**Background**

A clinical-waste contractor serves about twenty hospitals. Porters carry tied waste bags from ward cabinets to a bin, which costs time and needle injuries. The contractor wants a mobile robot with an arm that collects the bags on its round and puts them in a wheelie bin that it takes along. Its own technicians will maintain the fleet from a small stock of spares.

**Goals**

- Collect tied bags up to 2.5 kg and 300 mm long below the neck. Necks are 700 to 1,200 mm above the floor and up to 400 mm out from the robot's widest point.
- Accept other tools later: ISO 9409-1-50 face on the arm, 5 kg in all.
- Open, fill and shut the bin without hands, and disinfect its inside from 1 litre carried on board.
- Let one porter exchange a full bin for an empty one without lifting. The empty one may stand 40 mm to either side of its mark.
- Travel at 1 m/s on the level, climb 1:12 ramps with a full bin, and run 4 hours between charges.

**Constraints**

- The bin is the hospitals' own: 180 litres, 950 mm high, lid hinge 935 mm above its sole, 12 kg, loaded with up to 96 kg.
- With its bin, the robot is at most 950 mm wide and 1,500 mm long for doors and lifts, and at most 200 kg without waste, so that two porters can push it clear.
- Patients and staff walk around it: stop functions to performance level d, ISO 13849-1.
- It is wiped down daily with disinfectant.
- One technician changes the battery within 30 minutes with hand tools.
- Volume is 60 a year, at a works cost of €35,000 each.
- The maker is a sheet-metal and machining shop with two fitters. There is no money for large hard moulds.

# The design

**Where the bin rides**

The bin decides the layout. Beside the tower, a 440 mm base and a bin about 570 mm across make 1,010 mm, too wide for the 950 mm limit. Towed behind a full-length base, the bin's trolley adds 767 mm to 978 mm, or 1,745 mm against 1,500. So I let the tail of the base run under the trolley. Together they are about 1,285 mm long with the trolley's casters swung out.

Standing the bin directly on the robot would be shorter still, but then the robot waits at every exchange while up to 108 kg are lifted off it. With a trolley the porter rolls the full bin away, and it is lifted down later in the waste room.

The trolley's legs stand 580 mm apart. A caster swings 63.5 mm about its stem, so its wheel stays 290 − 63.5 = 226.5 mm from the middle, 6.5 mm outside the base's side.

I turn the bin so that its hinge lies along the robot's left side. With the hinge toward the tower, the open lid would stand between arm and bin. On the left, a column beside the tower can put a lid drive in line with the hinge.

**Reaching down to a cabinet and up over the rim**

The deck for the arm is at 1,130 mm and the shoulder axis at 1,282 mm. The gripper holds a bag 288 mm below the last wrist axis. Two positions size the arm:

- Cabinet: a neck at 700 mm puts the last axis at 988 mm, 294 mm below the shoulder. At 400 mm beyond the side unit, and allowing for the arm's sideways offset, the arm spans 823 mm.
- Bin: the rim is at 1,335 mm. A 300 mm bag needs the last axis at 1,923 mm, 641 mm above the shoulder. With 564 mm of reach into the bin, that is 854 mm.

Links of 425, 395 and 102 mm give 922 mm.

At full reach 5 kg alone takes 5 × 9.81 × 0.922 = 45 N m at the shoulder. With the links I estimate 126 N m, still to be measured. The large joint has a 1.5 N m motor and a 120:1 strain wave set. At 70 % efficiency that is 126 N m, and the joint is rated at 125 and peaks at 150. Its brake holds 1.25 × 120 = 150 N m.

The wrist joints are rated at 14 N m and peak at 28. With the tool hanging plumb, 5 kg at 102 mm is only 5 N m at the first of them. Held out level, a 2.5 kg bag at 390 mm makes 9.6 N m, and tool and wrist bring it to about 16. So bags are carried plumb.

Six different joints would suit the loads more closely. I use two sizes, three times each, because the contractor stocks the spares. Each is a sand-cast A356 tee with turned 6061 casings and flanges. Reducers, motors, brakes and crossed-roller bearings are bought. Milling the tees from solid would waste most of the block, while sand patterns are affordable at 180 castings of each size a year; one small tee has a longer branch and its own pattern.

A spigot in a socket joins one link to the next. Radial screws hold it and two dowels take the torque: 150 N m on a 96 mm circle is 1.56 kN a dowel, or 55 MPa in 6 mm. The upper arm is a 90 × 4 mm tube, which 150 N m loads to under 8 MPa at its bored mouths, and about three times that at their pin holes, against some 95 in fatigue.

The gripper's jaws press with 50 N each. At a friction of 0.5, flat pads would hold 50 N against the bag's 25 N. The silicone pads also have meshing ribs that fold the neck.

**Opening a lid while the arm holds a bag**

The arm could lift the lid, but it would have to put the bag down first. A separate stainless lever does it with a suction cup 452 mm from the hinge. The 1.4 kg lid needs 1.4 × 9.81 × 0.38 = 5.2 N m, or about 12 N at the cup. A 60 mm cup gives 57 N at only 0.2 bar of vacuum. The self-locking worm gearmotor is rated at 20 N m, which also covers the 3 N m or so of the lever's own weight. The column holds the pumps and a 1.4 litre disinfectant tank, and its nozzle points into the bin.

**Keeping the drive wheels on the floor**

With wheels fixed between front and rear casters, the foot of a 1:12 ramp lifts the front casters 27.5 mm and leaves the drive wheels hanging 14 mm clear. So each wheel shares a milled 6061 rocker with a rear caster. The pivot is 100 mm from the wheel and 245 mm from the caster, so the wheel carries about 71 % of the pivot's load. The ramp needs 3.7° of rocking and the stops allow 4.5°.

I size the motors for about 180 kg plus 96 kg of waste. On the ramp, with 2 % rolling resistance, that takes 280 N: 11.9 N m at each 170 mm wheel. The hub motors are rated at 12 N m and peak at 30.

The chassis is laser-cut S235, 4 and 5 mm thick, tabbed and welded. The tower has four 40 × 40 × 2 mm posts. Both suit the maker and need no tools.

**Finding a trolley that stands askew**

Two 30 mm guide posts run into a V in the trolley's catch. Its mouth is 140 mm wide, so it takes up (140 − 30)/2 = 55 mm each way. Then two 25 mm stainless pins rise 50 mm on self-locking actuators. An emergency stop on a ramp, from 1.3 m/s in 0.8 s, puts 130 kg × (1.63 + 0.82) = 320 N on them. If one pin takes it all, 44.5 mm above its guide, it sees 9 MPa.

**Covers without hard moulds**

Injection moulds would be spread over 60 robots a year, and the cost aim rules them out. Shells with bends in one direction are ABS sheet, cut flat and bent hot. The skirts, head, deck cover and column cover are vacuum formed on one-sided tools, which asks for 3° of draft and routed openings. The few boxy or detailed covers are printed in PA12. So are the louvred hoods over the four vents in the tower's back. They are only 10 mm deep, because the rear deck lifts past them with 1.5 mm to spare. The trolley is 304 tube and sheet, since it is hosed and wiped.

**Power, stops and wiring**

The battery holds 48 V × 40 Ah = 1,920 Wh. With a tenth kept back, four hours allow 430 W on average. The electronics take about 130 W, which leaves some 300 W for wheels and arm.

Laser scanners look out at nose and tail, and five safety edges guard nose, tail and the tower's back. They, the stop button and a tilt sensor go to a PL d controller. A scanner makes it brake and hold; an edge or the button also opens two contactors in series.

Two power cores and a CAN pair run from board to board through the hollow joints. The gripper's and camera's leads run in a 22 mm hose outside the arm. It slides through two guide rings, and its curl round the foot is the slack. All three wrist axes wound to their worst ends at once would pull it taut, so the arm controller has yet to be given a limit that keeps them from it.

**Building it and getting the battery out**

The joints are built on the bench and joined from the foot outward. The chassis gets its casters and rockers, then the base's covers, the tower with its electrics and covers, the column and the arm. Battery, tail and rear deck go in last, so they come out first. With the trolley off, four screws free the tail cover, four the tail shelf and four the battery, which slides out by its handle. Most of the electrics face a door in the tower's back.

**Check against the brief**

- Bags and reach: met, 823 and 854 mm of 922. The 854 brings the bag level with the rim; full reach lifts it up to 88 mm clear. The grip on real bags is to be tested.
- 5 kg at the flange: met at working reach with the tool hanging plumb, as 768 mm out the shoulder takes about 110 of its 125 N m by the estimate above; held out level, a long tool would overload the wrist, so each new tool's moment is first to be worked out against 14 N m. At full reach the shoulder is about 1 N m over its continuous rating, so that end is for short holds.
- Lid: met on torque, about 8 of 20 N m; the cup's seal is to be tested. Disinfectant: met, about 1.2 litres of the tank lie above its outlet; the spray is to be tested.
- Bin exchange: missed until the waste room has a bin lifter. At the robot nothing is lifted, as each robot comes with a second trolley for the empty bin, at extra cost. But a trolley's deck is 440 mm up: the empty bin must get there, and a full one, up to 108 kg, must come down. The contractor has to agree to the lifter, its place and its cost. The V takes 55 mm against 40, but a caster turned inward must swivel aside, so docking is to be tested.
- Speed: met, 1.3 m/s against 1.
- Ramp: to be tested. The continuous 12 N m leaves nothing for a heavier robot, though the peak is 30, and grip has to be tried dry and wet. An emergency stop downhill from 1.3 m/s would ask the drive wheels for 276 × 2.45 − 54 = 622 N, a friction of 0.6 at the very best. So the computer slows the robot down ahead of each ramp and sets the wheel driver to brake at 0.63 m/s² instead of 1.63, and by the tilt sensor the safety controller allows only 0.5 m/s there. Stopping from that then takes the same 0.8 s and asks for 276 × (0.63 + 0.82) − 54 = 346 N, a friction of 0.33 at the very best; the front casters take some of the weight, so the wheels' real load is to be worked out, and braking tests are to confirm it. If the computer misses a ramp, the speed limit itself sets off the 622 N stop and the wheels may slide. The safety controller needs a gentler stop for that: at 0.63 m/s² it takes 2.1 s, so the 0.8 s limit and the scanners' fields must change, and that is to be tested too.
- Four hours: to be tested.
- Size: met, about 830 mm wide over lever and side sensor, of 950, and 1,285 mm long, of 1,500.
- Mass: estimated at 165 kg. A sum of the pieces comes nearer 180, of the 200 allowed, so it is to be weighed. A key switch releases the wheel brakes for pushing.
- Performance level d: missed, as no safe sensors watch the arm's reach yet. The controller has it; the whole chain is to be assessed.
- Wiping down: joints, caps and foot are sealed. Disinfectant could reach the electrics through the four vents in the tower's back, so each has a louvred hood; to be tested. Alcohol can craze stressed ABS and acrylic, so bent samples must first be soaked in the hospitals' disinfectants.
- Battery change: twelve screws, the tail's plugs and a 19 kg drawer; to be timed.
- Cost: not costed. Formed covers, two joint sizes and laser-cut frames serve it. Before release the parts must be priced against €35,000, and two fitters' hours worked out for 60 a year.

The weakest point is sideways stability. Without the trolley, with the arm fully out over the column's side and its full load hanging plumb, I estimate that the robot tips at a cross slope of about 5°. On the working side it is about 10°. The arm therefore stays in on ramps. On the level, 5° is also too little beside patients who may lean on the robot, so safety beside the arm is missed: the safety controller needs sensors of its own on the three large joints, to keep the arm from reaching out on the column's side, where it has no work, and to hold the wheels unless it is in. Still to be worked out are where these sensors fit in the joints, how their leads reach the controller, and at which angles the arm counts as in. A push test must show whether the working side is steady enough. Neither the joints' safety sensors nor the bin lifter is in the model that follows, and its release waits for both.

design.py (build123d, millimetres) builds the pieces and their assembly, and ends with product, the parts list, where each made piece names the folder of its shop programs. Its other words: bodies: what moves as one, the first standing still; joins: how the copies of a body hold; joints: a tree, each at 0 in the pose drawn; stops: copies that meet at the end of a range; couples: gears, screws, belts and cables; rolls: how it runs on the floor; cables: drawn only; order: each copy with the way it comes from, and how far; show: about six seconds of the product at work; along: threaded on before the wire is fixed; carries: the load of its use; yearly: how many are made in a year; spec: the ratings, loads, sizes and flows of such a product; drives: what moves each axis; tools: tool points with their payload. Part 1 of 6:

FILE: design.py
"""Hospital waste-collection robot: wheeled base, tower, six-axis arm, lid opener, and the trolley with its bin."""

from collections import defaultdict
from contextlib import contextmanager
from itertools import cycle, pairwise
from math import atan2, cos, degrees, hypot, radians, sin, sqrt, tan
from types import SimpleNamespace as Sizes

from build123d import *


PITCH = {2.5: 0.45, 3: 0.5, 4: 0.7, 5: 0.8, 6: 1, 8: 1.25, 10: 1.5}
CLEAR = {2.5: 2.9, 3: 3.4, 4: 4.5, 5: 5.5, 6: 6.6, 8: 9, 10: 11}
SINK = {3: 6.72, 4: 8.96}  # heads of ISO 10642
LEAD, SLIP, TIGHT, JOURNAL, BOND = 0.5, 0.04, 0.03, 0.01, 0.1  # lead-in chamfer; play of a spigot; press fit; k5 journal; room for adhesive
PILOT, STRETCH, FOAM = 0.02, 0.978, 1.5  # play of an output flange's pilot; a silicone band as made, to its seat; a foam gasket as cut, to its gap
CENTRE, SEAT = 0.01, 0.01  # play of each pilot between wave generator and circular spline, which leaves them 0.02 off centre at most; grip of an N6 bearing seat

ARM_Y, DECK_Z = 265, 1130
SHOULDER_Z, UPPER_ARM, ELBOW_BACK, FOREARM, WRIST_OVER, FLANGE_OUT = 152, 425, 153, 395, 122, 100
YAW, UPPER_LEAN, FORE_LEAN, WRIST_LEAN = 38, 17, 63.5, 58
SEAM, BOARD_T = 0.5, 1.6  # half the gap between two links

# Connectors on the joints' boards: socket (wide, long, high), plug (wide, reach beyond a lying socket or length on an upright one, high), wires and their pitch, the larger holes in the board (x, y, d)
CONNECTORS = {
    "XT30": Sizes(socket=(13, 15, 5.2), plug=(10.2, 12, 5.2), wires=2, pitch=5, lying=True, holes=[(x, -5.7, 1.9) for x in (-2.5, 2.5)], what="XT30, 15 A"),
    "MR30": Sizes(socket=(15.5, 15, 5.2), plug=(12.3, 12, 5.2), wires=3, pitch=3.5, lying=True, holes=[(x, -5.85, 1.9) for x in (-3.5, 0, 3.5)], what="MR30, 15 A, 30 A peak"),
    "Micro-Fit 2": Sizes(socket=(9.6, 10, 4.4), plug=(6.8, 7.5, 7), wires=2, pitch=3, lying=True, holes=[(0, 0.35, 3)], what="Micro-Fit 3.0, 2 poles, 8.5 A"),
    "Micro-Fit 3": Sizes(socket=(12.6, 10, 4.4), plug=(9.8, 7.5, 7), wires=3, pitch=3, lying=True, holes=[(0, 0.35, 3)], what="Micro-Fit 3.0, 3 poles, 8.5 A"),
    "GH 2": Sizes(socket=(5.8, 4.3, 4), plug=(3.8, 3, 7.3), wires=1, pitch=0, lying=False, holes=[], what="GH, 2 poles, 1 A"),
    "GH 4": Sizes(socket=(8.3, 4.3, 4), plug=(6.3, 3, 7.3), wires=1, pitch=0, lying=False, holes=[], what="GH, 4 poles, 1 A"),
    "PH 2": Sizes(socket=(5.9, 4.5, 6), plug=(4.8, 3.5, 8), wires=1, pitch=0, lying=False, holes=[], what="PH, 2 poles, 2 A")}

# Arm joints, round hat-type strain wave sets of sizes 25 and 14, whose flanges are 110 on a 102 circle and 70 on 64. z runs from the seam toward the cap, x along the branch
LARGE = Sizes(
    name="Large", d=120, wall=5, centre=64, branch=79, branch_d=108, blend=5, end=124, gasket=3, top=138, window=(54, 100, 36),
    spigot=96, play=0.07, socket=13, radial=(4, 12), radials=12, key=(6, 10), radial_z=7, band=13, band_d=118,
    bore=110, shoulder=38, shoulder_t=12, shoulder_d=85, bolts=12, ring_pcd=102, ring_screw=(4, 30),
    face=5, recess=85, recess_z=-3, out_pcd=77, out_screw=(4, 25), spline_d=85, pilot=67, teeth_d=62, spline_z=15, race_d=86, race_z=30, hat=3,
    casing_d=82, casing_end=76, casing_pcd=75.5, stator=(69, 42, 45, 73), rotor=(45, 67), small=3, shield_screw=16, shield_end=86,
    bearing=("6805", 25, 28.8, 37, 7), bearings_z=(35, 75.5), spring=(36.4, 30, 0.5, 4), shaft_bore=19.5, shaft_seat=28, shaft_end=101, tube=(17, 14), steady=("6703", 17, 18.9, 23, 4),
    brake=(64, 14), brake_pcd=56, brake_screw=20, track_d=(30, 32, 46), spacers=(25, 20), board_d=92, board_hole=16, cable=4, core=2.2, lead=1.8,
    ports={"centre": ("XT30", -15, -30.5, 270), "branch": ("XT30", 26, -19, 0), "motor": ("MR30", -13, 31, 270), "brake": ("PH 2", 15, 24, 90),
           "centre CAN": ("GH 2", 9, -20, 0), "branch CAN": ("GH 2", 14.5, -12, 90)},
    link=(90, 4), cone=30, pin_angle=0, ratio=120, rated=125, peak=150, size=25, motor="69 x 22, 48 V, 1.5 N m", brake_nm=1.25, amps=16,
    grams=dict(outer=370, inner=210, circular=170, flex=150, wave=150, stator=290, rotor=95, brake=210, disc=25))
SMALL = Sizes(
    name="Small", d=80, wall=4.5, centre=48, branch=54, branch_d=74, blend=3, end=100, gasket=2, top=112, window=(43, 74, 26),
    spigot=64, play=SLIP, socket=10.5, radial=(3, 10), radials=6, key=(3, 8), radial_z=5.5, band=10, band_d=77,
    bore=70, shoulder=30, shoulder_t=10, shoulder_d=57, bolts=6, ring_pcd=64, ring_screw=(3, 25),
    face=4, recess=53, recess_z=-2, out_pcd=44, out_screw=(3, 20), spline_d=50, pilot=38, teeth_d=36, spline_z=11, race_d=54, race_z=23, hat=2.5,
    casing_d=56, casing_end=57, casing_pcd=51, stator=(46, 28, 34, 54), rotor=(34, 48), small=2.5, shield_screw=12, shield_end=64,
    bearing=("6803", 17, 19.9, 26, 5), bearings_z=(27, 56), spring=(25.6, 21, 0.4, 3), shaft_bore=13, shaft_seat=19.5, shaft_end=79, tube=(12, 10), steady=("6701", 12, 13.9, 18, 4),
    brake=(42, 11), brake_pcd=36, brake_screw=16, track_d=(22, 23, 33), spacers=(25, 15), board_d=66, board_hole=10, cable=3, core=1.7, lead=1.2,
    ports={"centre": ("Micro-Fit 2", -10.5, -22.5, 270), "branch": ("Micro-Fit 2", 16.5, -12.5, 0), "motor": ("Micro-Fit 3", -10.5, 22, 270), "brake": ("PH 2", -22, 15, 90),
           "centre CAN": ("GH 2", -3, -13.5, 0), "branch CAN": ("GH 2", -22, -14, 90), "flange": ("GH 4", 3, 12, 0)},
    link=(70, 3), cone=14, pin_angle=90, ratio=100, rated=14, peak=28, size=14, motor="46 x 14, 48 V, 0.3 N m", brake_nm=0.25, amps=4,
    grams=dict(outer=120, inner=85, circular=60, flex=45, wave=35, stator=110, rotor=28, brake=75, disc=8))
RING_PHASE, SPACER_PHASE, BRAKE_PHASE, CASING_THREAD, MOTOR_LEAD, BRAKE_LEAD = 30, 60, 90, 8, 30, 42
SPRING_ROOM, SPRING_FREE, SPRING_PRESS = 1.5, 2.6, 0.1  # the wave spring behind each motor's rear bearing: fitted, free, and drawn into each of its seats
READ_HEAD, READ_GAP, CAN_D, BRAKE_D, PILOT_LONG = (5, 5, 0.9), 0.4, 2, 1.3, 2.5
LONG_BRANCH = WRIST_OVER - SMALL.centre
LINK_LAP, LINK_BORING, LINK_PIN, SLEEVE_W, SLEEVE_D = 20, 1, (4, 8), 24, 116
FOOT_H, FOOT_D, FOOT_PCD, FOOT_PAD, FOOT_POCKET = SHOULDER_Z - LARGE.centre, 149, 132, 14, 18
FOOT_DOWEL, DOWEL_SET, DOWEL_DEEP, TOOL_THREAD = 6, 6, 9, 10
FOOT_SEAL = (7, 9)  # V-ring 150 A: its section, and its height as fitted, 1.5 less than free
ELBOW_OUT, ELBOW_END, ELBOW_WALL = ELBOW_BACK - LARGE.centre, 104, 5
TOOL_FACE, TOOL_D, TOOL_PCD, TOOL_BOSS, TOOL_RECESS = FLANGE_OUT - SMALL.centre, 78, 50, 63, 31.5  # ISO 9409-1-50-4-M6
RECESS_DEEP, TOOL_FLOOR = 6.2, 15  # both from the tool face
LAMP_Z, LAMP_ANGLES, BUTTON_Z, BUTTON_ANGLE = -30, range(0, 360, 45), -32, 112.5

# Tool. x runs down from the flange's axis, z back toward the wrist from its face
BRACKET_T, BRACKET_W, BRACKET_DEEP, BRACKET_UP, BRACKET_DOWN = 4, 78, 58, 38, 160
BRACKET_SLOT, SLOT_SIZE, GRIPPER_X, GRIPPER = (-16, -28), (24, 18), 112, (62, 150, 44)
CHEEK_HOLES = (18, 24)  # their x, and their spacing
GRIPPER_HOLES = [(x, y) for x in (125, 150) for y in (-20, 20)]
WRIST_CAMERA_HOLES = [(62, 0), (92, 0)]
JAW_X, JAW_T, JAW_TRAVEL, FINGER_T, PAD_T, NECK_T, OVERRUN = 174, 10, 60, 6, 4, 2, 1  # the pads meet 1 before the stroke ends
PAD_W, PAD_RIBS, PAD_PITCH, PAD_RIB = 38, 3, 8, 2
FINGER_HOLES = [(190, 14), (190, 30)]
GRIP_X, GRIP_Z, BAG_FALL = 288, -14, 560

# Base
BASE_W, NOSE_Y, TAIL_Y, BASE_LOW, BASE_TOP, NOSE_R, CHIN, KNEE_Z = 440, -50, 880, 62, 262, 65, (-52, 143), 96
COVER_T, SKIRT_DEEP, SKIRT_R, DRAFT = 3, 26, 16, 3
INNER_W = BASE_W - 2 * SKIRT_DEEP
MOUTH_Y, MOUTH_FRONT, MOUTH_BACK = 162, 184, (158, 173)
LAMP_RING, RING_T, RING_LAMP_D, WASHER_T = (132, 149, 138, 8), 2, 5, 4  # the ring: y, z, diameter, width
SKIRT_FIXINGS = [(370, 152), (590, 152)]
FACING_W, FACING_Z, EDGE_Z, EDGE, EDGE_OUT = 408, (71, 134), 114, (350, 12), 18  # each safety edge stands 18 ahead of all that is rigid
PLATE_Z, PLATE_T, PLATE_Y, TOP_T, TOP_Y, TOP_SEAM = 70, 5, (8, 797), 4, (45, 800), 425
FLOOR = PLATE_Z + PLATE_T
WEB_X, WEB_T, WEB_Y, WEB_FLANGE, WEB_WAY = 117, 4, (168, 793), 36, (300, 130)
FLANGE_X, TOP_SCREWS_Y = 138, (480, 775)
WELD_LAND, TABS_Y, TAB, TAB_PLAY = 5.5, (240, 740), 30, 0.3  # outside each web, for its fillet; the tabs that locate it in the bottom plate
SHELF_Z, SHELF_W, SHELF_FRONT, SHELF_RIB_X, TONGUE = 100, 356, (-46, 126), WEB_X - WEB_T / 2, (144, 145)
WHEEL_Y, WHEEL_D, WHEEL_X, WHEEL_W, HUB_PCD, HUB_SINK, HUB_WAY = 415, 170, 160, 46, 32, (11, 7), 12
ARM_X, ARM_T, ARM_Z, PIVOT, STOP, SWING = 133, 25, (102, 120), (515, 95), (585, 95), 4.5  # the foot of a 1:12 ramp takes 4 degrees
ARM_PIN_D, ARM_COLLAR, ARM_PIN_THREAD, ARM_FLOAT, BUSH_D, BUSH_FLANGE = 16, 38, 18, 0.5, 18, 1
FRONT_CASTER_AT, REAR_CASTER_Y, CASTER_STEM = (145, 85), 760, 20  # an M10 stem
HANGER_W, HANGER_Z, HANGER_HOLES = 40, (136, 192, 236), [(-11, 222), (11, 222)]
BATTERY, BATTERY_PLUG, BATTERY_PLUG_Z, HANDLE_Z, CHARGE_PORT_Z = (196, 380, 165), (60, 24, 24), 170, 196, 226
SKID_PLAY, SKID_RELIEF, PLUG_NOSE = 5, 3, (6, 4, 10)  # to each web; the chamfer that clears a weld; the plug's taper on each side, above and below, and its length
BATTERY_HOLES, TAIL_SCREWS = [(130, z) for z in (130, 220)], [(170, z) for z in (192, 222)]  # on each side
SCANNER_Y, REAR_SCANNER_Y, SCANNER_D, SCANNER_HOLES = 70, 835, 56, 30  # both look out 160 above the floor
TAIL_MOUTH, TAIL_MOUTH_Y, TAIL_LIP_Y, TAIL_R = (146, 176), 790, 810, 30  # the rear scanner's slit: its heights, its end in the skirts and in the covers
TAIL_SHELF_W, TAIL_SHELF_TOP, SHELF_SPACER, SHELF_SCREWS, TAIL_CHIN_SCREW = 360, 140, 75, [(165, z) for z in (98, 131)], (120, 835)
PIN_X, PIN_Y, PIN_D, PIN_TOP, PIN_LENGTH, PIN_POINT, PIN_TRAVEL, PIN_THREAD, TOMMY = 148, 660, 25, 412, 110, (6, 16), 50, 16, (5, 85)
ACTUATOR_Z, ACTUATOR_H, ACTUATOR_HOLES = 122, 128, (64, 60)
BRIDGE_TOP, BRIDGE_T, BRIDGE_Y, BRIDGE_W, BUSH_PCD, BUSH_T, BUSH_FLOAT = 326, 4, (560, 742), 182, 46, 6, 2
GUIDES_Y, GUIDE_D, GUIDE_H, GUIDE_SINK, TROLLEY_SENSOR, SENSOR_DEEP, DECK_WAY = (795, 865), 30, 64, (14, 12), (30, 580), 26, (50, 690)
BRIDGE_TONGUE = (240, 80)  # its width at the root and at the tail
CHIN_SCREWS, NOSE_SCREWS = [(x, 18) for x in (-55, 55)], [(x, 165) for x in (-65, 65)]
NOSE_SONARS, NOSE_SONAR_ANGLE, SONAR_D = (-141, -117, 117, 141), 80, 16.5
CONTACT, CONTACT_X, CONTACT_Z = (60, 30, 5), 55, 205

# Tower
TOWER_W, TOWER_LOW, TOWER_SEAM, TOWER_BACK, SHELL_T, TOWER_R = 410, 294, 236, 414, 4, 24
HEAD_LOW, HEAD_LAP, HEAD_BROW, HEAD_BACK, HEAD_R = 752, 40, 1026, (143, 1082), 22
FACE_Z, FACE_BEZEL, FACE_WINDOW, FACE_HOLES = 886, (272, 172), (236, 140), (252, 152)
TOUCH_Y, TOUCH_BEZEL, TOUCH_WINDOW, TOUCH_HOLES = 82, (262, 118), (228, 92), (246, 102)
BROW_CAMERA_Z, STOP_BUTTON, CARD_READER = 993, (-160, 118), (161, 104)
DEPTH_WINDOW, TOWER_SONARS_Z, SPEAKER, SPEAKER_DEEP = (614, 102, 32), (536, 511), (112, 953, 92), 22
POST, POST_WALL, POSTS_Y, FOOT_T, HEAD_T, DECK_T = 40, 2, (215, 375), 5, 8, 15
POST_X = TOWER_W / 2 - SHELL_T - POST / 2
POST_LOW, POST_TOP = BASE_TOP + FOOT_T, DECK_Z - DECK_T - HEAD_T
DECK_COVER, DECK_COVER_Y, DECK_COVER_LOW, HOSE_D, HOSE_HOLE, HOSE_AT = (430, 268), 290, 1087, 22, 28, (-105, 330)
HOSE_GUIDE, CLIP = (33, 27, 8), 6.5 + HOSE_D / 2  # a guide ring's outside, bore and width; the hose's centre over the arm
TOWER_BOLTS, DECK_SINK = [(x, y) for x in (-FLANGE_X, FLANGE_X) for y in POSTS_Y], (15, 8.5)
SHELL_SCREWS_Z, COVER_SCREWS_Z, TRAY_SCREWS_Z, GUSSET_SCREWS_Z, SIDE_UNIT_SCREWS_Z = (510, 1060), (510, 1095), (400, 680, 960), (300, 440), (790, 835)
TRAY_T, TRAY_Z, GROMMET_HOLE = 6, (380, 1020), 30
RIVET_NUT = {3: (5, 9, 3.5), 4: (6, 10.5, 4.5), 5: (7, 12, 5), 6: (9, 15, 7)}  # hole, length, and the mouth that has no thread; the bulge behind the wall is left out
DOOR_WAY, DOOR_Z, DOOR_W, DOOR_LAP, DOOR_SCREWS = (300, 480), 710, 368, 12, (350, 350)
FANS_X, FANS_Z, ISOLATOR, RESET, RELEASE, UNCOUPLE = (-80, 80), 1010, (0, 370), (141, 985), (141, 1025), (-141, 1025)
VENTS_Z, VENT_HOOD = (FANS_Z, 330), (62, 84, 10)  # a hood's width over its louvres and over its flange, and its depth, which lets the rear deck lift past
BACK_EDGE, BACK_EDGES_Z, BACK_EDGE_SCREWS, BACK_EDGE_LEADS = (360, 25, 56), (438, 800, 1072), (-140, 140), (-100, 100)  # a safety edge guards each of the trolley's front rails; on a ramp the mid rail passes over its edge
GUSSET = [(40, 266, 5), (40, 372, 10), (290, 526, 10), (452, 456, 15), (452, 266, 5)]
GUSSET_T, TRIM_W, TRIM_SEAM = 5, 44, (30, 1, 0.3)  # the seam: from the trim's middle, wide, deep
SIDE_UNIT, SIDE_UNIT_AT = (178, 76, 94), (372, 812)

# Column and lid opener
COLUMN_X, COLUMN_STEP, COLUMN_R, COLUMN_PLATE_T, COLUMN_BUSH = 319, (231, 1076), 12, 4, (10, 5)
COLUMN = [(97, 533, 20), (97, 853, 24), (247, 936, 40), (247, 1465, 20), (434, 1465, 20), (434, 698, 30), (155, 533, 24)]
COLUMN_DRAFT, GAUGE, RIBS_Z = 3, (262, 749, 32, 176), (660, 720, 780)
HATCH_SIZE, HATCH_T, HATCH_LEDGE, HATCH_NOTCH, HATCH_SCREW = (70, 76), 1.5, 9, (30, 3), (0, -16)
LOWER_HATCH, UPPER_HATCH, COLUMN_SEAMS, SEAM_CUT = (262, 606), (260, 1028), (1119, 1363), (1.5, 1)
BLANK_AT, BLANK_HOLE = (250, 1095), 15  # a plugged hole over the upper hatch
COLUMN_SCREWS = [(215, 620), (215, 800), (375, 720), (375, 1000)]
COLUMN_SPACERS = [(262, 640), (404, 750), (285, 1150), (285, 1300)]
MAST_Y, MAST_Z, MAST, MAST_WALL = 383, (860, 1420), (25, 40), 2
HEAD_BOX, HEAD_BOX_AT, VACUUM_PORT, TUBE_D, FITTING_HOLE = (60, 156, 134), (353, 1390), (275, 310), 6, 12.3
GLASS_T, MARKS, MARK_LENGTH = 2, range(-64, 65, 32), 28
HINGE_X, HINGE_Z, LID_OPEN, LEVER_Y = 332, 1375, 82, 775
MOTOR_PLATE_T, MOTOR_HOLES, CRANK_Y, CRANK_T, BAR_AT, BAR_D, LEVER_T, LEVER_WALL = 6, 44, 437, 8, (8, 44), 20, 8, 2
BLADE_ROOT = (27, 68)  # above the hinge line: the bin's hinge passes 14 under it
CRANK, CRANK_SCREWS = ((-26, 30), (-18, 92)), [(-16, 72), (20, 72)]
STUB, STUB_R, STUB_DEEP = 16, 2, 38  # the square shaft in the gearbox
NOZZLE, NOZZLE_TILT, NOZZLE_ROLL = (275, 1428), 45, 25
CUP_AT, CUP_SEAT, STEM_TOP, CROWN, TUBE_WAY, TUBE_HOLE = -452, 78, 44, 16, (-20, 56), 10

# Trolley and bin
STEM = (12, 40)  # of a trolley caster
TROLLEY_Y, LEG_X, LEG_Y, LEG_D, LEG_WALL, LEG_LOW, HOOP_TOP, HOOP_R = 825, 290, 320, 25, 1.5, 113, 1125, 45
TROLLEY_DECK, TROLLEY_SHEET, RAIL, MID_RAIL_Z, TOP_BAR_X, TOP_BAR_D = 440, 1.5, (20, 40), 850, 244, 20
BRACE_D, BRACE_LOW, BRACE_RUN, TOP_BAR_OVER = 16, 225, 140, (8, 20)  # the bar's ends beyond the front and the rear hoop
CATCH_Z, CATCH_T, CATCH_W, CATCH_MOUTH, CATCH_V, CATCH_WINDOW = 375, 3, 370, 140, 80, (100, 270)
BIN_RIM, BIN_WALL, BIN_AXLE, BIN_WHEEL = 1335, 3, 172, 184
BIN_SOLE, CLEAT, CLEAT_GAP = ((-205, 168), 380), 120, 4

# Units on the tray, in the base and in the column: size, place
UNITS = {
    "Computer": ((190, 130, 55), (-30, 870)), "Safety controller": ((100, 80, 90), (85, 735)), "Main fuse": ((70, 30, 32), (-80, 520)), "Tilt sensor": ((50, 40, 25), (85, 640)),
    "Contactor": ((80, 60, 65), (80, 550)), "Second contactor": ((50, 45, 60), (-100, 590)),
    "Arm controller": ((245, 180, 90), (0, 850)), "Converter 24 V": ((130, 75, 38), (-80, 690)), "Converter 12 V": ((100, 60, 32), (90, 690)),
    "Wheel driver": ((140, 70, 40), (0, 225)), "Vacuum pump": ((80, 45, 60), (280, 860)), "Spray pump": ((70, 45, 50), (280, 770))}
EAR, EAR_T, TERMINAL_H = 8, 4, 20
TANK, TANK_AT = (200, 84, 94), (154, 715)
POWER_BOARD, POWER_BOARD_AT, POWER_BOARD_HOLES, STANDOFF = (150, 100), (-60, 700), (140, 90), 10
POWER_PLUGS = {name: (12 * k - 60, y) for y, row in (
    (36, ("lid motor", "vacuum pump", "spray pump", "left fan", "supply", "bus", "right fan", "cabinet sensor", "antenna", "beacon", "release")),
    (-36, ("tank", "light strip", "left lamp", "left pin", "relay", "nose sonars", "right pin", "right lamp", "tower sonars", "trolley sensor"))) for k, name in enumerate(row)}


# ---------------------------------------------------------------- drawing aids
LOW, HIGH = (Align.CENTER, Align.CENTER, Align.MIN), (Align.CENTER, Align.CENTER, Align.MAX)
CUT, FLIP = Mode.SUBTRACT, Rot(180, 0, 0)
UP, DOWN, AFT, AHEAD, PORT = Vector(0, 0, 1), Vector(0, 0, -1), Vector(0, 1, 0), Vector(0, -1, 0), Vector(1, 0, 0)
SIDE, FRONT = Plane.YZ, Plane.XZ  # sketches in (y, z) and (x, z)


def outline(corners, plane=Plane.XY):
    """A face through corners (a, b) or (a, b, radius)."""
    points, turns = [Vector(c[:2]) for c in corners], []
    for k, here in enumerate(points):
        radius = corners[k][2] if len(corners[k]) > 2 else 0
        back, ahead = ((points[n % len(points)] - here).normalized() for n in (k - 1, k + 1))
        half = radians(back.get_angle(ahead)) / 2
        turns.append((here + back * (radius / tan(half)), here + (back + ahead).normalized() * (radius / sin(half) - radius), here + ahead * (radius / tan(half))) if radius else (here,))
    edges = []
    for turn, following in zip(turns, turns[1:] + turns[:1]):
        edges += [Edge.make_three_point_arc(*turn)] if len(turn) > 1 else []
        if (following[0] - turn[-1]).length > 1e-6:
            edges.append(Edge.make_line(turn[-1], following[0]))
    face = Face(Wire(edges))
    return (face if face.normal_at().Z > 0 else -face).moved(plane.location)


def inset(line, by, closed=False):
    """The corners moved to the left of their line; radii follow."""
    moved = []
    for k, (a, b, *radius) in enumerate(line):
        here = Vector(a, b)
        before = (here - Vector(line[k - 1][:2])).normalized() if k or closed else None
        after = (Vector(line[(k + 1) % len(line)][:2]) - here).normalized() if k + 1 < len(line) or closed else before
        before = after if before is None else before
        shift = Vector(-before.Y - after.Y, before.X + after.X) * (by / (1 + before.dot(after)))
        moved.append((a + shift.X, b + shift.Y, *(r - by if before.cross(after).Z > 0 else r + by for r in radius)))
    return moved


def strip(line, thickness, plane=Plane.XY):
    """The section of a bent sheet, whose thickness lies to the left of the line."""
    return outline(list(line) + inset(line, thickness)[::-1], plane)


def half_section(corners):
    """A turned piece's section through corners (diameter, z) or (diameter, z, chamfer)."""
    points = []
    for k, (d, z, *broken) in enumerate(corners):
        here = Vector(d / 2, z)
        near = [Vector(c[0] / 2, c[1]) for c in (corners[k - 1], corners[(k + 1) % len(corners)])]
        points += [here + (p - here).normalized() * broken[0] for p in near] if broken else [here]
    return outline([(p.X, p.Y) for p in points], FRONT)


def turned(corners):
    with BuildPart() as part:
        revolve(half_section(corners), Axis.Z)
    return part.part


def circle_of(count, pcd, z=0, phase=0):
    return [Rot(0, 0, phase + 360 * k / count) * Pos(pcd / 2, 0, z) for k in range(count)]


def radially(angles, d, z):
    """Places on a cylinder, with z pointing outward."""
    return [Rot(0, 0, angle) * Pos(d / 2, 0, z) * Rot(0, 90, 0) for angle in angles]


def corners_of(width, height=None, at=(0, 0), z=0):
    return [Pos(at[0] + a * width / 2, at[1] + b * (height or width) / 2, z) for a in (-1, 1) for b in (-1, 1)]


def on(plane, points):
    return [plane.location * Pos(*p) for p in points]


def frame(origin, x, z):
    return Plane(origin, x, z).location


def outward(side, x, y, z):
    return Pos(side * x, y, z) * Rot(0, side * 90, 0)


def drill(places, d, depth):
    with Locations(*places):
        Cylinder(d / 2, depth, align=HIGH, mode=CUT)


def tap(places, d, depth):
    """A blind thread, with the tap drill three pitches deeper."""
    drill(places, d, depth)
    drill(places, d - PITCH[d], depth + 3 * PITCH[d])


def rod(d, low, high, mode=Mode.ADD):
    with Locations((0, 0, low)):
        Cylinder(d / 2, high - low, align=LOW, mode=mode)


def block(x, y, z, radius=0, mode=Mode.ADD):
    """A box between limits, its upright edges rounded."""
    extrude(outline([(x[0], y[0], radius), (x[1], y[0], radius), (x[1], y[1], radius), (x[0], y[1], radius)], Plane.XY.offset(z[0])), z[1] - z[0], mode=mode)


def about(size, middle=0):
    return middle - size / 2, middle + size / 2


def pan(corners, depth, draft, radius):
    """A drafted body on z = 0 with a rounded top edge: the shape of a formed cover, or of its tool."""
    with BuildPart() as part:
        extrude(outline(corners), depth, taper=draft)
        fillet(part.edges().group_by(Axis.Z)[-1], radius)
    return part.part


def pan_room(corners, depth, draft, radius, wall, below=10):
    """The room in such a cover, carried on below its rim."""
    return Pos(0, 0, -below) * pan(inset(corners, wall - below * tan(radians(draft)), True), depth - wall + below, draft, radius - wall)


def make_ring(outer, inner, low, high):
    with BuildPart() as part:
        rod(outer, low, high)
        rod(inner, low, high, CUT)
    return part.part


def make_bar(section, length):
    """A length of tube along z: round (d, wall) or rectangular (w, h, wall)."""
    with BuildPart() as part:
        with BuildSketch():
            if len(section) == 2:
                Circle(section[0] / 2)
                Circle(section[0] / 2 - section[1], mode=CUT)
            else:
                RectangleRounded(section[0], section[1], 2 * section[2])
                RectangleRounded(section[0] - 2 * section[2], section[1] - 2 * section[2], section[2], mode=CUT)
        extrude(amount=length)
    return part.part


# ---------------------------------------------------------------- standard parts
HEADS = {"Cap": ("ISO4762", {2.5: (4.5, 2.5, 2), 3: (5.5, 3, 2.5), 4: (7, 4, 3), 5: (8.5, 5, 4), 6: (10, 6, 5), 8: (13, 8, 6)}),
         "Button": ("ISO7380", {2.5: (4.7, 1.5, 1.5), 3: (5.7, 1.65, 2), 4: (7.6, 2.2, 2.5), 6: (10.5, 3.3, 4)}),
         "Flat": ("ISO10642", {3: (SINK[3], 1.86, 2), 4: (SINK[4], 2.48, 2.5)})}
SPACER_FLATS, STUD, LONG_STUD = {2.5: 5, 3: 5.5, 4: 7, 6: 10}, {2.5: 5, 3: 6, 4: 6, 6: 8}, 10


def make_screw(kind, d, length):
    across, high, key = HEADS[kind][1][d]
    head = {"Cap": [(d, 0), (across, 0), (across, high, 0.1 * d), (0, high)],
            "Button": [(d, 0), (across, 0), (across, 0.2 * high), (0.8 * across, 0.7 * high), (0.5 * across, high), (0, high)],
            "Flat": [(d, -high), (across, 0), (0, 0)]}[kind]
    with BuildPart() as part:
        revolve(half_section([(0, -length), (d, -length, 0.1 * d), *head]), Axis.Z)
        with BuildSketch(Plane.XY.offset(head[-1][1])):
            RegularPolygon(key / 2, 6, major_radius=False)
        extrude(amount=-0.55 * high, mode=CUT)
    return part.part


def make_spacer(d, length, stud=None):
    with BuildPart() as part:
        with BuildSketch():
            RegularPolygon(SPACER_FLATS[d] / 2, 6, major_radius=False)
        extrude(amount=length)
        rod(d, -(stud or STUD[d]), 0)
        rod(d, length - 3 * d, length, CUT)
    return part.part


def make_nut(d, flats, high):
    with BuildPart() as part:
        with BuildSketch():
            RegularPolygon(flats / 2, 6, major_radius=False)
            Circle(d / 2, mode=CUT)
        extrude(amount=high)
    return part.part


def make_lock_nut(d, flats, body, high):
    with BuildPart() as part:
        add(make_nut(d, flats, body))
        revolve(half_section([(d, body), (flats - 1, body), (flats - 1, high, 1), (d, high)]), Axis.Z)
    return part.part


def make_rivet_nut(d):
    hole, length, mouth = RIVET_NUT[d]
    return turned([(d + 0.5, 0), (d + 0.5, -mouth), (d, -mouth), (d, -length), (hole + TIGHT, -length), (hole + TIGHT, 0)])


def make_tapping_screw(d, length, head, high):
    with BuildPart() as part:
        revolve(half_section([(0, -length), (d / 4, -length), (d, 0.8 * d - length), (d, 0), (head, 0), (head, high, 0.4 * high), (0, high)]), Axis.Z)
    return part.part


def make_dowel(d, length):
    with BuildPart() as part:
        revolve(half_section([(0, 0), (d, 0, LEAD), (d, length, LEAD), (0, length)]), Axis.Z)
    return part.part


def make_magnet():
    with BuildPart() as part:
        rod(6, 0, 3)
    return part.part


def make_bearing(bearing, outer):
    """One of its rings."""
    _, bore, shoulder, d, width = bearing
    with BuildPart() as part:
        if outer:
            add(make_ring(d, shoulder + 0.2, 0, width))
            rod(shoulder + 2.2, *about(width / 2 + SLIP, width / 2), CUT)
        else:
            add(make_ring(shoulder, bore, 0, width))
            add(make_ring(shoulder + 2, bore, *about(width / 2, width / 2)))
    return part.part


# ---------------------------------------------------------------- arm joints, in two sizes
def branch_seam(j, branch=None):
    """The seam at a housing's branch, with z pointing out of it."""
    return Plane((branch or j.branch, 0, j.centre), (0, 0, 1), (1, 0, 0)).location


def radial_places(j, d):
    return radially(range(180 // j.radials, 360, 360 // j.radials), d, -j.radial_z)


def key_places(j):
    """Two dowels in each socket's wall clock the spigot, and key it."""
    return radially((0, 180), j.branch_d, -j.radial_z)


def key_slot(j):
    """The width of a spigot's slots for the dowels, and their floor."""
    return j.key[0] + SLIP, j.key[0] / 2 + LEAD - j.radial_z


def ring_screws(j, z):
    return circle_of(j.bolts, j.ring_pcd, z, RING_PHASE)


def out_screws(j, z):
    return circle_of(j.bolts, j.out_pcd, z)


def brake_screws(j, z):
    return circle_of(3, j.brake_pcd, z, BRAKE_PHASE)


def cut_socket(j, seam):
    """The seat for a spigot, with its dowels and its circle of countersunk radial screws."""
    m = j.radial[0]
    with Locations(*[seam * p for p in radial_places(j, j.branch_d)]):
        add(turned([(0, 0.5), (SINK[m] + 1.6, 0.5), (CLEAR[m], (CLEAR[m] - SINK[m]) / 2 - 0.3), (CLEAR[m], (j.spigot - j.branch_d) / 2 - 1), (0, (j.spigot - j.branch_d) / 2 - 1)]), mode=CUT)
    drill([seam * p for p in key_places(j)], j.key[0] - TIGHT, (j.branch_d - j.spigot) / 2 + 1)
    add(seam * turned([(0, -j.socket), (j.spigot, -j.socket), (j.spigot, -SEAM - LEAD), (j.spigot + 2 * LEAD + 2 * SEAM, 0), (0, 0)]), mode=CUT)


def cut_spigot(j):
    """The threads of the radial screws, and the slots for the dowels."""
    wide, floor = key_slot(j)
    drill(radial_places(j, j.spigot + 1), j.radial[0], (j.spigot - j.recess) / 2 + 1.5)
    block(about(j.spigot + 1), about(wide), (-j.socket, floor), mode=CUT)


def housing_body(j, branch, stock=0):
    with BuildPart() as part:
        rod(j.d, SEAM - stock, j.end + stock)
        with Locations(branch_seam(j, branch)):
            rod(j.branch_d, -branch, stock - SEAM)
        fillet([e for e in part.edges() if e.geom_type not in (GeomType.LINE, GeomType.CIRCLE)], j.blend)
    return part.part


def housing_room(j, branch, stock=0, past=1):
    """The cored room of barrel and branch, with the cable window between them."""
    low, high, wide = j.window
    with BuildPart() as part:
        with Locations(branch_seam(j, branch)):
            rod(j.spigot - 6, -branch, past)
        rod(j.d, 0, j.end, CUT)
        with BuildSketch(SIDE):
            with Locations((0, (low + high) / 2)):
                SlotOverall(high - low, wide, rotation=90)
        extrude(amount=j.d / 2 + 2)
        rim, ledge = j.d - 2 * j.wall, j.shoulder + j.shoulder_t
        revolve(half_section([(0, -past), (j.bore - 2 * stock, -past), (j.bore - 2 * stock, j.shoulder - stock), (j.shoulder_d - 2 * stock, j.shoulder - stock),
                              (j.shoulder_d - 2 * stock, ledge), (rim - 6, ledge), (rim, ledge + 3), (rim, j.end + past), (0, j.end + past)]), Axis.Z)
    return part.part


def make_housing(j, branch):
    with BuildPart() as part:
        add(housing_body(j, branch))
        add(housing_room(j, branch), mode=CUT)
        add(turned([(0, 0), (j.bore + 2 * LEAD + 2 * SEAM, 0), (j.bore - 1, SEAM + 2 * LEAD), (0, SEAM + 2 * LEAD)]), mode=CUT)
        cut_socket(j, branch_seam(j, branch))
        drill([p * FLIP for p in ring_screws(j, j.shoulder)], j.ring_screw[0], j.shoulder_t + 1)
    return part.part


def make_large_housing():
    return make_housing(LARGE, LARGE.branch)


def make_small_housing():
    return make_housing(SMALL, SMALL.branch)


def make_long_housing():
    return make_housing(SMALL, LONG_BRANCH)


def make_output_flange(j):
    """Its lip goes round the circular spline; the centre tube is pressed in to a shoulder."""
    spigot, lip, seat = j.spigot - j.play, j.face + PILOT_LONG, j.tube[0] - SLIP - TIGHT
    with BuildPart() as part:
        revolve(half_section([(j.recess, -j.socket), (spigot, -j.socket, LEAD), (spigot, lip, LEAD), (j.spline_d + PILOT, lip, 0.3), (j.spline_d + PILOT, j.face),
                              (seat, j.face, 0.3), (seat, j.recess_z + 1), (j.tube[1], j.recess_z + 1), (j.tube[1], j.recess_z, LEAD), (j.recess, j.recess_z)]), Axis.Z)
        drill(out_screws(j, j.face), CLEAR[j.out_screw[0]], j.face - j.recess_z)
        cut_spigot(j)
    return part.part


def make_centre_tube(j):
    return make_ring(j.tube[0] - SLIP, j.tube[1], 0, track_z(j) - j.recess_z - 1)


def make_motor_casing(j):
    stator_d, _, stator_z, _ = j.stator
    seat_d, seat_z, seat_w = j.bearing[3] - SEAT, j.bearings_z[0], j.bearing[4]
    front = j.race_z + j.hat
    with BuildPart() as part:
        revolve(half_section([(seat_d - 3, front), (j.bore - CENTRE, front, LEAD), (j.bore - CENTRE, j.shoulder, LEAD), (j.casing_d, j.shoulder), (j.casing_d, j.casing_end, LEAD),
                              (stator_d + BOND, j.casing_end, 0.3), (stator_d + BOND, stator_z), (stator_d - 4, stator_z), (stator_d - 4, seat_z + seat_w),
                              (seat_d, seat_z + seat_w, 0.3), (seat_d, seat_z), (seat_d - 3, seat_z)]), Axis.Z)
        drill(ring_screws(j, j.shoulder), CLEAR[j.ring_screw[0]], j.shoulder - front)
        tap(circle_of(3, j.casing_pcd, j.casing_end), j.small, CASING_THREAD)
    return part.part


def lead_pcd(j):
    return j.stator[0] - j.cable - 4


def lead_hole(j):
    """Where the stator's leads leave through the end shield."""
    return circle_of(1, lead_pcd(j), j.shield_end, MOTOR_LEAD)


def make_wave_spring(j):
    """It presses the motor shaft toward the front bearing's shoulder, against the wave generator's thrust. z = 0 is the rear bearing's face."""
    outer, inner, thick, waves = j.spring
    rise = SPRING_ROOM + 2 * SPRING_PRESS - thick
    with BuildPart() as part:
        for angle in range(0, 181, 15):
            with BuildSketch(FRONT.rotated((0, 0, angle))):
                with Locations(((outer + inner) / 4, (SPRING_ROOM - rise * cos(radians(waves * angle))) / 2)):
                    Rectangle((outer - inner) / 2, thick)
        loft()
        mirror(about=FRONT)
    return part.part


def make_end_shield(j):
    """The rear bearing slides in it, ahead of the wave spring."""
    seat_d, seat_end, pilot = j.bearing[3] + CENTRE, j.bearings_z[1] + j.bearing[4] + SPRING_ROOM, j.stator[0] + BOND - CENTRE
    with BuildPart() as part:
        revolve(half_section([(seat_d, j.casing_end - 2, 0.3), (pilot, j.casing_end - 2, LEAD), (pilot, j.casing_end), (j.casing_d, j.casing_end), (j.casing_d, j.shield_end, 0.3),
                              (seat_d - 3, j.shield_end), (seat_d - 3, seat_end), (seat_d, seat_end)]), Axis.Z)
        thick = j.shield_end - j.casing_end
        drill(circle_of(3, j.casing_pcd, j.shield_end), CLEAR[j.small], thick)
        drill(circle_of(3, j.casing_pcd, j.shield_end, SPACER_PHASE), j.small, thick)
        drill(brake_screws(j, j.shield_end), j.small, thick + 2)
        drill(lead_hole(j), j.cable + 2, thick + 2)
    return part.part


def make_lead_bush(j):
    return make_ring(j.cable + 2.2, j.cable + 0.3, j.casing_end - 2 - j.shield_end, 0)


def make_motor_shaft(j):
    _, journal, _, _, width = j.bearing
    front, rear = j.bearings_z
    end, seat, start = journal - 1 + TIGHT, j.shaft_seat - 0.05, j.face + 2.5
    with BuildPart() as part:
        revolve(half_section([(j.shaft_bore, start), (end, start, 0.3), (end, j.spline_z + 1), (journal - 0.2, j.spline_z + 1), (journal - 0.2, front - 1), (journal + JOURNAL, front),
                              (journal + JOURNAL, front + width), (seat, front + width), (seat, j.rotor[0] - 1.5), (seat + 4, j.rotor[0] - 1.5), (seat + 4, j.rotor[0]), (seat, j.rotor[0]),
                              (seat, rear, 0.3), (journal + JOURNAL, rear), (journal + JOURNAL, j.shield_end - 1), (end, j.shield_end), (end, j.shaft_end, 0.3), (j.shaft_bore, j.shaft_end)]), Axis.Z)
    return part.part


def make_outer_race(j):
    with BuildPart() as part:
        revolve(half_section([(j.race_d + BOND, j.spline_z + 1), (j.bore - CENTRE, j.spline_z + 1, 0.3), (j.bore - CENTRE, j.race_z, 0.3), (j.race_d + BOND, j.race_z),
                              (j.race_d + BOND, j.race_z - 4), (j.race_d + 2 + BOND, j.race_z - 5), (j.race_d + 2 + BOND, j.spline_z + 5), (j.race_d + BOND, j.spline_z + 4)]), Axis.Z)
        drill(ring_screws(j, j.race_z), CLEAR[j.ring_screw[0]], j.race_z)
    return part.part


def make_inner_race(j):
    with BuildPart() as part:
        revolve(half_section([(j.pilot + CENTRE, j.spline_z, 0.3), (j.race_d, j.spline_z), (j.race_d, j.spline_z + 4.05), (j.race_d + 2, j.spline_z + 5.05), (j.race_d + 2, j.race_z - 5.05),
                              (j.race_d, j.race_z - 4.05), (j.race_d, j.race_z - 1), (j.pilot + CENTRE, j.race_z - 1)]), Axis.Z)
        drill(out_screws(j, j.race_z), j.out_screw[0], j.race_z)
    return part.part


def make_circular_spline(j):
    """Its pilot centres it in the output bearing."""
    end = j.spline_z + PILOT_LONG
    with BuildPart() as part:
        revolve(half_section([(j.teeth_d, j.face), (j.spline_d, j.face, 0.3), (j.spline_d, j.spline_z), (j.pilot, j.spline_z), (j.pilot, end, 0.3), (j.teeth_d, end)]), Axis.Z)
        drill(out_screws(j, j.spline_z), CLEAR[j.out_screw[0]], j.spline_z)
    return part.part


def make_flexspline(j):
    outer, inner, hat = j.teeth_d - 0.2, j.teeth_d - 1.4, j.race_z + j.hat
    with BuildPart() as part:
        revolve(half_section([(inner, j.face + 2), (outer, j.face + 2), (outer, hat - 1.5), (j.race_d + 1, hat - 1.5), (j.race_d + 1, j.race_z), (j.bore - CENTRE, j.race_z),
                              (j.bore - CENTRE, hat), (j.race_d + 1, hat), (j.race_d + 1, hat - 0.8), (inner, hat - 0.8)]), Axis.Z)
        drill(ring_screws(j, hat), CLEAR[j.ring_screw[0]], j.hat)
    return part.part


def make_wave_generator(j):
    return make_ring(j.teeth_d - 1.6, j.bearing[1] - 1, j.face + 2.5, j.spline_z + 1)


def make_stator(j):
    """The stack, with an end winding on each side."""
    outer, inner, low, high = j.stator
    with BuildPart() as part:
        revolve(half_section([(inner + 2, low - 1.5, 1), (outer - 5, low - 1.5, 1), (outer - 5, low), (outer, low), (outer, high - 6), (outer - 4, high - 6), (outer - 4, high - 2, 1),
                              (inner + 2, high - 2, 1), (inner + 2, high - 6), (inner, high - 6), (inner, low), (inner + 2, low)]), Axis.Z)
    return part.part


def make_rotor(j):
    return make_ring(j.stator[1] - 1, j.shaft_seat, *j.rotor)


def make_brake(j):
    d, high = j.brake
    with BuildPart() as part:
        add(make_ring(d, j.bearing[2] + 1, j.shield_end, j.shield_end + high))
        rod(j.brake_pcd - 5, j.shield_end + 1.8, j.shield_end + 4.2, CUT)
        drill(brake_screws(j, j.shield_end + high), CLEAR[j.small], high)
        drill([Pos(0, 0, high) * p for p in lead_hole(j)], j.cable + 3.5, high)
    return part.part


def make_brake_disc(j):
    with BuildPart() as part:
        rod(j.bearing[2] - 1, j.shield_end, j.shield_end + 8)
        rod(j.brake_pcd - 6, j.shield_end + 2, j.shield_end + 4)
        rod(j.bearing[1] - 1, j.shield_end, j.shield_end + 8, CUT)
    return part.part


def make_encoder_hub(j):
    """On the motor shaft's end: it carries the motor's ring, and the bearing that steadies the centre tube."""
    _, bore, _, d, width = j.steady
    _, inner, outer = j.track_d
    low, end, sleeve = j.shield_end + 8.5, j.shaft_end, j.bearing[2] - 0.5
    top = end + 1 + width
    with BuildPart() as part:
        revolve(half_section([(j.bearing[1] - 1, low, 0.3), (sleeve, low, 0.3), (sleeve, end), (outer, end), (outer, end + 2), (inner - SLIP, end + 2), (inner - SLIP, top, 0.3),
                              (d + SLIP, top, 0.3), (d + SLIP, end + 1), (bore + 2.6, end + 1), (bore + 2.6, end), (j.bearing[1] - 1, end)]), Axis.Z)
    return part.part


def track_z(j):
    return board_z(j) - READ_HEAD[2] - READ_GAP


def make_motor_track(j):
    return make_ring(j.track_d[2], j.track_d[1], j.shaft_end + 2, track_z(j))


def make_output_track(j):
    """Its boss stands on the inner ring of the tube's bearing, which sets the gap to the read head."""
    _, bore, shoulder, _, width = j.steady
    low = j.shaft_end + 1 + width
    return turned([(bore, low), (shoulder, low), (shoulder, low + 0.5), (j.track_d[0], low + 0.5), (j.track_d[0], track_z(j)), (bore, track_z(j))])


def head_places(j):
    """The two read heads under the board, each over its ring."""
    return [Pos(0, -(j.tube[0] + j.track_d[0]) / 4, board_z(j)), Pos(-sum(j.track_d[1:]) / 4, 0, board_z(j))]


def make_read_head():
    with BuildPart() as part:
        Box(*READ_HEAD, align=HIGH)
    return part.part


def board_z(j):
    return j.shield_end + j.spacers[0]


def cap_seat(j):
    return board_z(j) + BOARD_T + j.spacers[1]


def board_flat(j):
    """The board is flat on the branch's side, where the cables come up."""
    return j.casing_pcd / 2 - j.cable


def branch_drop(j):
    """Where the cable runs down between motor casing and housing."""
    return (j.casing_d + j.cable) / 2 + 1


def port_place(j, port):
    """A connector on top of the board, where it is reached with the cap off; one that lies opens toward its +y."""
    _, x, y, angle = j.ports[port]
    return Pos(x, y, board_z(j) + BOARD_T) * Rot(0, 0, angle)


def make_connector(kind):
    """A socket with its keyed plug in it, as one piece."""
    c = CONNECTORS[kind]
    (wide, long, high), (plug_w, reach, plug_h) = c.socket, c.plug
    with BuildPart() as part:
        block(about(wide), about(long), (0, high))
        if c.lying:
            block(about(plug_w), (long / 2, long / 2 + reach), (0.3, high), 0.5)
            block(about(3), (long / 2 - 2, long / 2 + reach - 2), (high - 1, plug_h))  # key or latch
        else:
            block(about(plug_w), about(reach), (high, plug_h), 0.5)
    return part.part


def lead_ways(j):
    """Where the motor's and the brake's leads come up through the board's notch."""
    return [circle_of(1, lead_pcd(j), 0, angle)[0].position for angle in (MOTOR_LEAD, BRAKE_LEAD)]


def make_drive_board(j):
    motor, brake = lead_ways(j)
    with BuildPart() as part:
        add(make_ring(j.board_d, j.board_hole, 0, BOARD_T))
        block((board_flat(j), j.d), about(j.d), (0, BOARD_T), mode=CUT)
        block((round(brake.X - 2.5), j.d), (round(motor.Y - 3.5), round(brake.Y + 2)), (0, BOARD_T), 2, CUT)
        drill(circle_of(3, j.casing_pcd, BOARD_T, SPACER_PHASE), j.small + 0.2, BOARD_T)
        for port, (kind, *_) in j.ports.items():
            for x, y, d in CONNECTORS[kind].holes:
                drill([Pos(0, 0, -board_z(j)) * port_place(j, port) * Pos(x, y)], d, BOARD_T)
    return part.part


def make_cap(j):
    rim, low, inner = j.d - 2 * j.wall - 2, j.end + j.gasket, j.top - 3
    places = circle_of(3, j.casing_pcd, j.top, SPACER_PHASE)
    with BuildPart() as part:
        revolve(outline([(0, j.top), (0, inner), (rim / 2 - 2, inner, 2), (rim / 2 - 2, j.end - 2), (rim / 2, j.end - 2), (rim / 2, low), (j.d / 2, low), (j.d / 2 - 1, j.top, 6)], FRONT), Axis.Z)
        with Locations(*places):
            Cylinder(j.small + 2, j.top - cap_seat(j), align=HIGH)
        drill(places, CLEAR[j.small], j.top)
        drill(places, 2 * j.small + 0.5, j.top - cap_seat(j) - 3)
    return part.part


def make_cap_gasket(j):
    """As cut; the cap squeezes it by a third."""
    return make_ring(j.d, j.d - 2 * j.wall - 1.5, *about(FOAM * j.gasket))


def make_lip_seal(j):
    with BuildPart() as part:
        revolve(half_section([(j.bore + 0.3, SEAM + LEAD), (j.bore + 0.3, j.face - LEAD), (j.bore - 2, j.face - LEAD), (j.bore - 2, 2), (j.spigot - 0.8, j.face - 1), (j.spigot - 0.8, 2), (j.spigot + 2, SEAM + LEAD)]), Axis.Z)
    return part.part


def make_band(j):
    with BuildPart() as part:
        revolve(half_section([(j.branch_d * STRETCH, -SEAM - j.band), (j.band_d, -SEAM - j.band, 1), (j.band_d, -SEAM), (j.branch_d * STRETCH, -SEAM)]), Axis.Z)
    return part.part


def make_sleeve():
    """The grey ring over each end of the upper arm."""
    low, inner = -SEAM - LARGE.band, LARGE.branch_d * STRETCH / 2
    with BuildPart() as part:
        revolve(outline([(inner, low), (SLEEVE_D / 2, low, 3), (SLEEVE_D / 2, low + SLEEVE_W, 3), (inner, low + SLEEVE_W)], FRONT), Axis.Z)
    return part.part


# ---------------------------------------------------------------- arm links
def make_foot():
    j, top = LARGE, FOOT_H - SEAM
    with BuildPart() as part:
        revolve(half_section([(104, 0, LEAD), (FOOT_D, 0, LEAD), (FOOT_D, FOOT_PAD), (j.d, top - j.band - 3), (j.d, top - j.band), (j.branch_d, top - j.band), (j.branch_d, top),
                              (j.spigot - 6, top), (j.spigot - 6, 55), (104, 25)]), Axis.Z)
        cut_socket(j, Pos(0, 0, FOOT_H))
        drill(circle_of(4, FOOT_PCD, FOOT_H, 45), FOOT_POCKET, FOOT_H - FOOT_PAD)
        drill(circle_of(4, FOOT_PCD, FOOT_PAD, 45), CLEAR[8], FOOT_PAD)
        drill([p * FLIP for p in circle_of(2, FOOT_PCD)], FOOT_DOWEL + 0.02, DOWEL_DEEP)
    return part.part


def make_foot_seal():
    """A V-ring on the foot's rim, z = 0 on the deck cover: its lip presses on the cover and sheds liquid outward."""
    bore, (wide, high) = FOOT_D - 0.6, FOOT_SEAL
    with BuildPart() as part:
        revolve(half_section([(bore, high), (bore, 3), (bore + 2 * wide, -0.3), (bore + 2 * wide + 2, -0.3), (bore + 2 * wide + 2, 0.7), (bore + wide, 4), (bore + 2 * wide, 4.5),
                              (bore + 2 * wide, high - 3), (bore + wide, high)]), Axis.Z)
    return part.part

def link_bore(j):
    return j.link[0] - 2 * j.link[1] + LINK_BORING


def link_pins(j, d, *heights):
    """A cross pin through each bonded lap clocks the link's ends to each other, and backs the glue"""
    return [p for z in heights for p in radially([j.pin_angle], d, z)]


def make_tube_end(j):
    """A spigot for a socket, and a cone that runs into the link's tube."""
    d, wall = j.link
    plug, collar, bore = link_bore(j) - BOND, j.cone / 3, d - 2 * wall - 6
    with BuildPart() as part:
        revolve(half_section([(j.recess, -j.socket), (j.spigot - j.play, -j.socket, LEAD), (j.spigot - j.play, 0), (j.branch_d, 0), (j.branch_d, collar), (d, j.cone), (plug, j.cone),
                              (plug, j.cone + LINK_LAP, LEAD), (bore, j.cone + LINK_LAP), *([(bore, j.cone), (j.recess, collar)] if bore < j.recess else [(bore, collar), (j.recess, 0)])]), Axis.Z)
        cut_spigot(j)
        drill(link_pins(j, d, j.cone + LINK_LAP / 2), LINK_PIN[0] + PILOT, LINK_PIN[1])
    return part.part


def make_link_tube(j, length):
    """Both mouths are bored true for their plugs."""
    with BuildPart() as part:
        add(make_bar(j.link, length))
        drill([FLIP, Pos(0, 0, length)], link_bore(j), LINK_LAP + 1)
        drill(link_pins(j, j.link[0], LINK_LAP / 2, length - LINK_LAP / 2), LINK_PIN[0] - TIGHT, LINK_PIN[1])
    return part.part


UPPER_TUBE = UPPER_ARM - 2 * (LARGE.branch + LARGE.cone)
FORE_TUBE = FOREARM - ELBOW_END - SMALL.branch - 2 * SMALL.cone
ELBOW_SEAM = Plane((ELBOW_END, 0, -ELBOW_OUT), (0, 0, 1), (1, 0, 0)).location


def make_upper_tube():
    return make_link_tube(LARGE, UPPER_TUBE)


def make_forearm_tube():
    return make_link_tube(SMALL, FORE_TUBE)


def elbow_body(start, bend, end, past):
    """A quarter turn that narrows from the elbow joint to the forearm; start, bend and end give its diameters."""
    straight = SEAM + LARGE.band
    radius, steps = ELBOW_OUT - straight, 8
    with BuildPart() as part:
        for k in range(steps + 1):
            turn, share = radians(90 * k / steps), sin(radians(90 * k / steps)) ** 2
            with BuildSketch(Plane((radius * (1 - cos(turn)), 0, -straight - radius * sin(turn)), (cos(turn), 0, sin(turn)), (sin(turn), 0, -cos(turn)))):
                Circle((bend[0] + (bend[1] - bend[0]) * share) / 2)
        loft()
        rod(start, -straight, past - SEAM)
        with Locations(ELBOW_SEAM):
            rod(bend[1], radius - ELBOW_END, -SEAM - SMALL.band)
            rod(end, -SEAM - SMALL.band, past - SEAM)
    return part.part


def elbow_outside(stock=0):
    return elbow_body(LARGE.branch_d, (LARGE.d, SMALL.band_d), SMALL.branch_d, stock)


def elbow_room(past=1):
    with BuildPart() as part:
        add(elbow_body(LARGE.spigot - 6, (LARGE.d - 2 * ELBOW_WALL, SMALL.band_d - 2 * ELBOW_WALL), SMALL.spigot - 6, past))
        for j, seam in ((LARGE, Pos()), (SMALL, ELBOW_SEAM)):  # a ledge under each socket
            add(seam * make_ring(j.d + 20, j.spigot - 6, -j.socket - 5, 0), mode=CUT)
    return part.part


def make_elbow():
    with BuildPart() as part:
        add(elbow_outside())
        add(elbow_room(), mode=CUT)
        cut_socket(LARGE, Pos())
        cut_socket(SMALL, ELBOW_SEAM)
    return part.part


def make_cable_tie(d):
    with BuildPart() as part:
        add(make_ring(d + 2.4, d, -2.5, 2.5))
        block((d / 2 + 0.5, d / 2 + 6), about(7), (-3.5, 3.5), 1)
    return part.part


def make_guide_tie(d):
    """A cable tie with a ring that the hose slides through."""
    outer, bore, wide = HOSE_GUIDE
    middle = d / 2 + CLIP
    with BuildPart() as part:
        with BuildSketch(FRONT):
            with Locations((middle + (outer + bore) / 4, 0)):
                RectangleRounded((outer - bore) / 2, wide, 1.2)
        revolve(axis=Axis((middle, 0, 0), UP))
        block((d / 2 + 0.5, d / 2 + 3), about(7), (-2, 2), 1)
        add(make_ring(d + 2.4, d, -2.5, 2.5))
    return part.part


# ---------------------------------------------------------------- tool
def flange_holes():
    return [(5.1, radially(LAMP_ANGLES, TOOL_D, LAMP_Z)), (7.1, radially([BUTTON_ANGLE], TOOL_D, BUTTON_Z))]


def flange_body():
    j, face = SMALL, -TOOL_FACE
    return turned([(0, -SEAM), (j.branch_d, -SEAM), (j.branch_d, -SEAM - j.band), (TOOL_D, -SEAM - j.band), (TOOL_D, face + 6.5, 2), (TOOL_BOSS, face + 6.5), (TOOL_BOSS, face, 1), (0, face)])


def make_tool_flange():
    """A closed floor parts the tool's recess from the lamps' wiring and the joint's centre tube."""
    j, face = SMALL, -TOOL_FACE
    with BuildPart() as part:
        add(flange_body())
        rod(j.spigot - 6, face + TOOL_FLOOR, 0, CUT)
        add(turned([(0, face), (TOOL_RECESS + 2 * LEAD, face), (TOOL_RECESS, face + LEAD), (TOOL_RECESS, face + RECESS_DEEP), (0, face + RECESS_DEEP)]), mode=CUT)
        cut_socket(j, Pos())
        tap([p * FLIP for p in circle_of(4, TOOL_PCD, face, 45)], 6, TOOL_THREAD)
        drill([p * FLIP for p in circle_of(1, TOOL_PCD, face, 180)], FOOT_DOWEL + 0.02, DOWEL_DEEP)
        for d, places in flange_holes():
            drill(places, d, 12)
    return part.part


def make_plug(d, head, high, deep):
    """A lamp, button or sensor that sits in a round hole: its head stands on z = 0."""
    with BuildPart() as part:
        rod(head, 0, high)
        fillet(part.edges().sort_by(Axis.Z)[-1], min(high, head / 2) * 0.6)
        rod(d, -deep, 0)
    return part.part


def make_grommet(hole, bore, deep):
    """A rubber bush for a cable, or without a bore a plug for a tube: its lip stands on z = 0."""
    with BuildPart() as part:
        add(make_plug(hole + 0.4, hole + 4 - (not bore), 2, deep))
        if bore:
            rod(bore, -deep, 2, CUT)
    return part.part


def make_tube_fitting():
    with BuildPart() as part:
        add(make_plug(12, 15, 14, 12))
        rod(TUBE_D + 0.1, -12, 14, CUT)
    return part.part


def make_nozzle():
    """A bulkhead fitting with a ball tip, which is set to point into the bin."""
    with BuildPart() as part:
        add(make_plug(12, 15, 8, 12))
        with Locations(Pos(0, 0, 10) * Rot(0, NOZZLE_TILT, 0)):
            Sphere(5.5)
            rod(6, 0, 16)
            rod(1, 0, 16, CUT)
        rod(TUBE_D + 0.1, -12, 4, CUT)
        rod(1, 0, 10.4, CUT)
    return part.part


BRACKET_LINE = [(-BRACKET_W / 2, -BRACKET_DEEP), (-BRACKET_W / 2, 0, 2 * BRACKET_T), (BRACKET_W / 2, 0, 2 * BRACKET_T), (BRACKET_W / 2, -BRACKET_DEEP)][::-1]


def make_tool_bracket():
    with BuildPart() as part:
        extrude(strip(BRACKET_LINE, BRACKET_T, SIDE.offset(-BRACKET_UP)), BRACKET_UP + BRACKET_DOWN)
        drill(circle_of(4, TOOL_PCD, 0, 45), CLEAR[6], BRACKET_T)
        drill(circle_of(1, TOOL_PCD, 0, 180), FOOT_DOWEL + 0.2, BRACKET_T)
        drill(on(Plane.XY, GRIPPER_HOLES), CLEAR[5], BRACKET_T)
        drill(on(Plane.XY, WRIST_CAMERA_HOLES), CLEAR[3], BRACKET_T)
        with BuildSketch(FRONT):
            with Locations(BRACKET_SLOT):
                SlotOverall(*SLOT_SIZE, rotation=90)
            with Locations(*[(CHEEK_HOLES[0], z) for z in about(CHEEK_HOLES[1], BRACKET_SLOT[1])]):  # for a cable clamp
                Circle(CLEAR[4] / 2)
        extrude(amount=BRACKET_W, both=True, mode=CUT)
    return part.part


def make_slot_grommet():
    with BuildPart() as part:
        for wider, z, deep, mode in ((0.4, 0, -BRACKET_T, Mode.ADD), (4, 0, 2, Mode.ADD), (-5, 2, -BRACKET_T - 2, CUT)):
            with BuildSketch(Plane.XY.offset(z)):
                SlotOverall(*(size + wider for size in SLOT_SIZE))
            extrude(amount=deep, mode=mode)
    return part.part
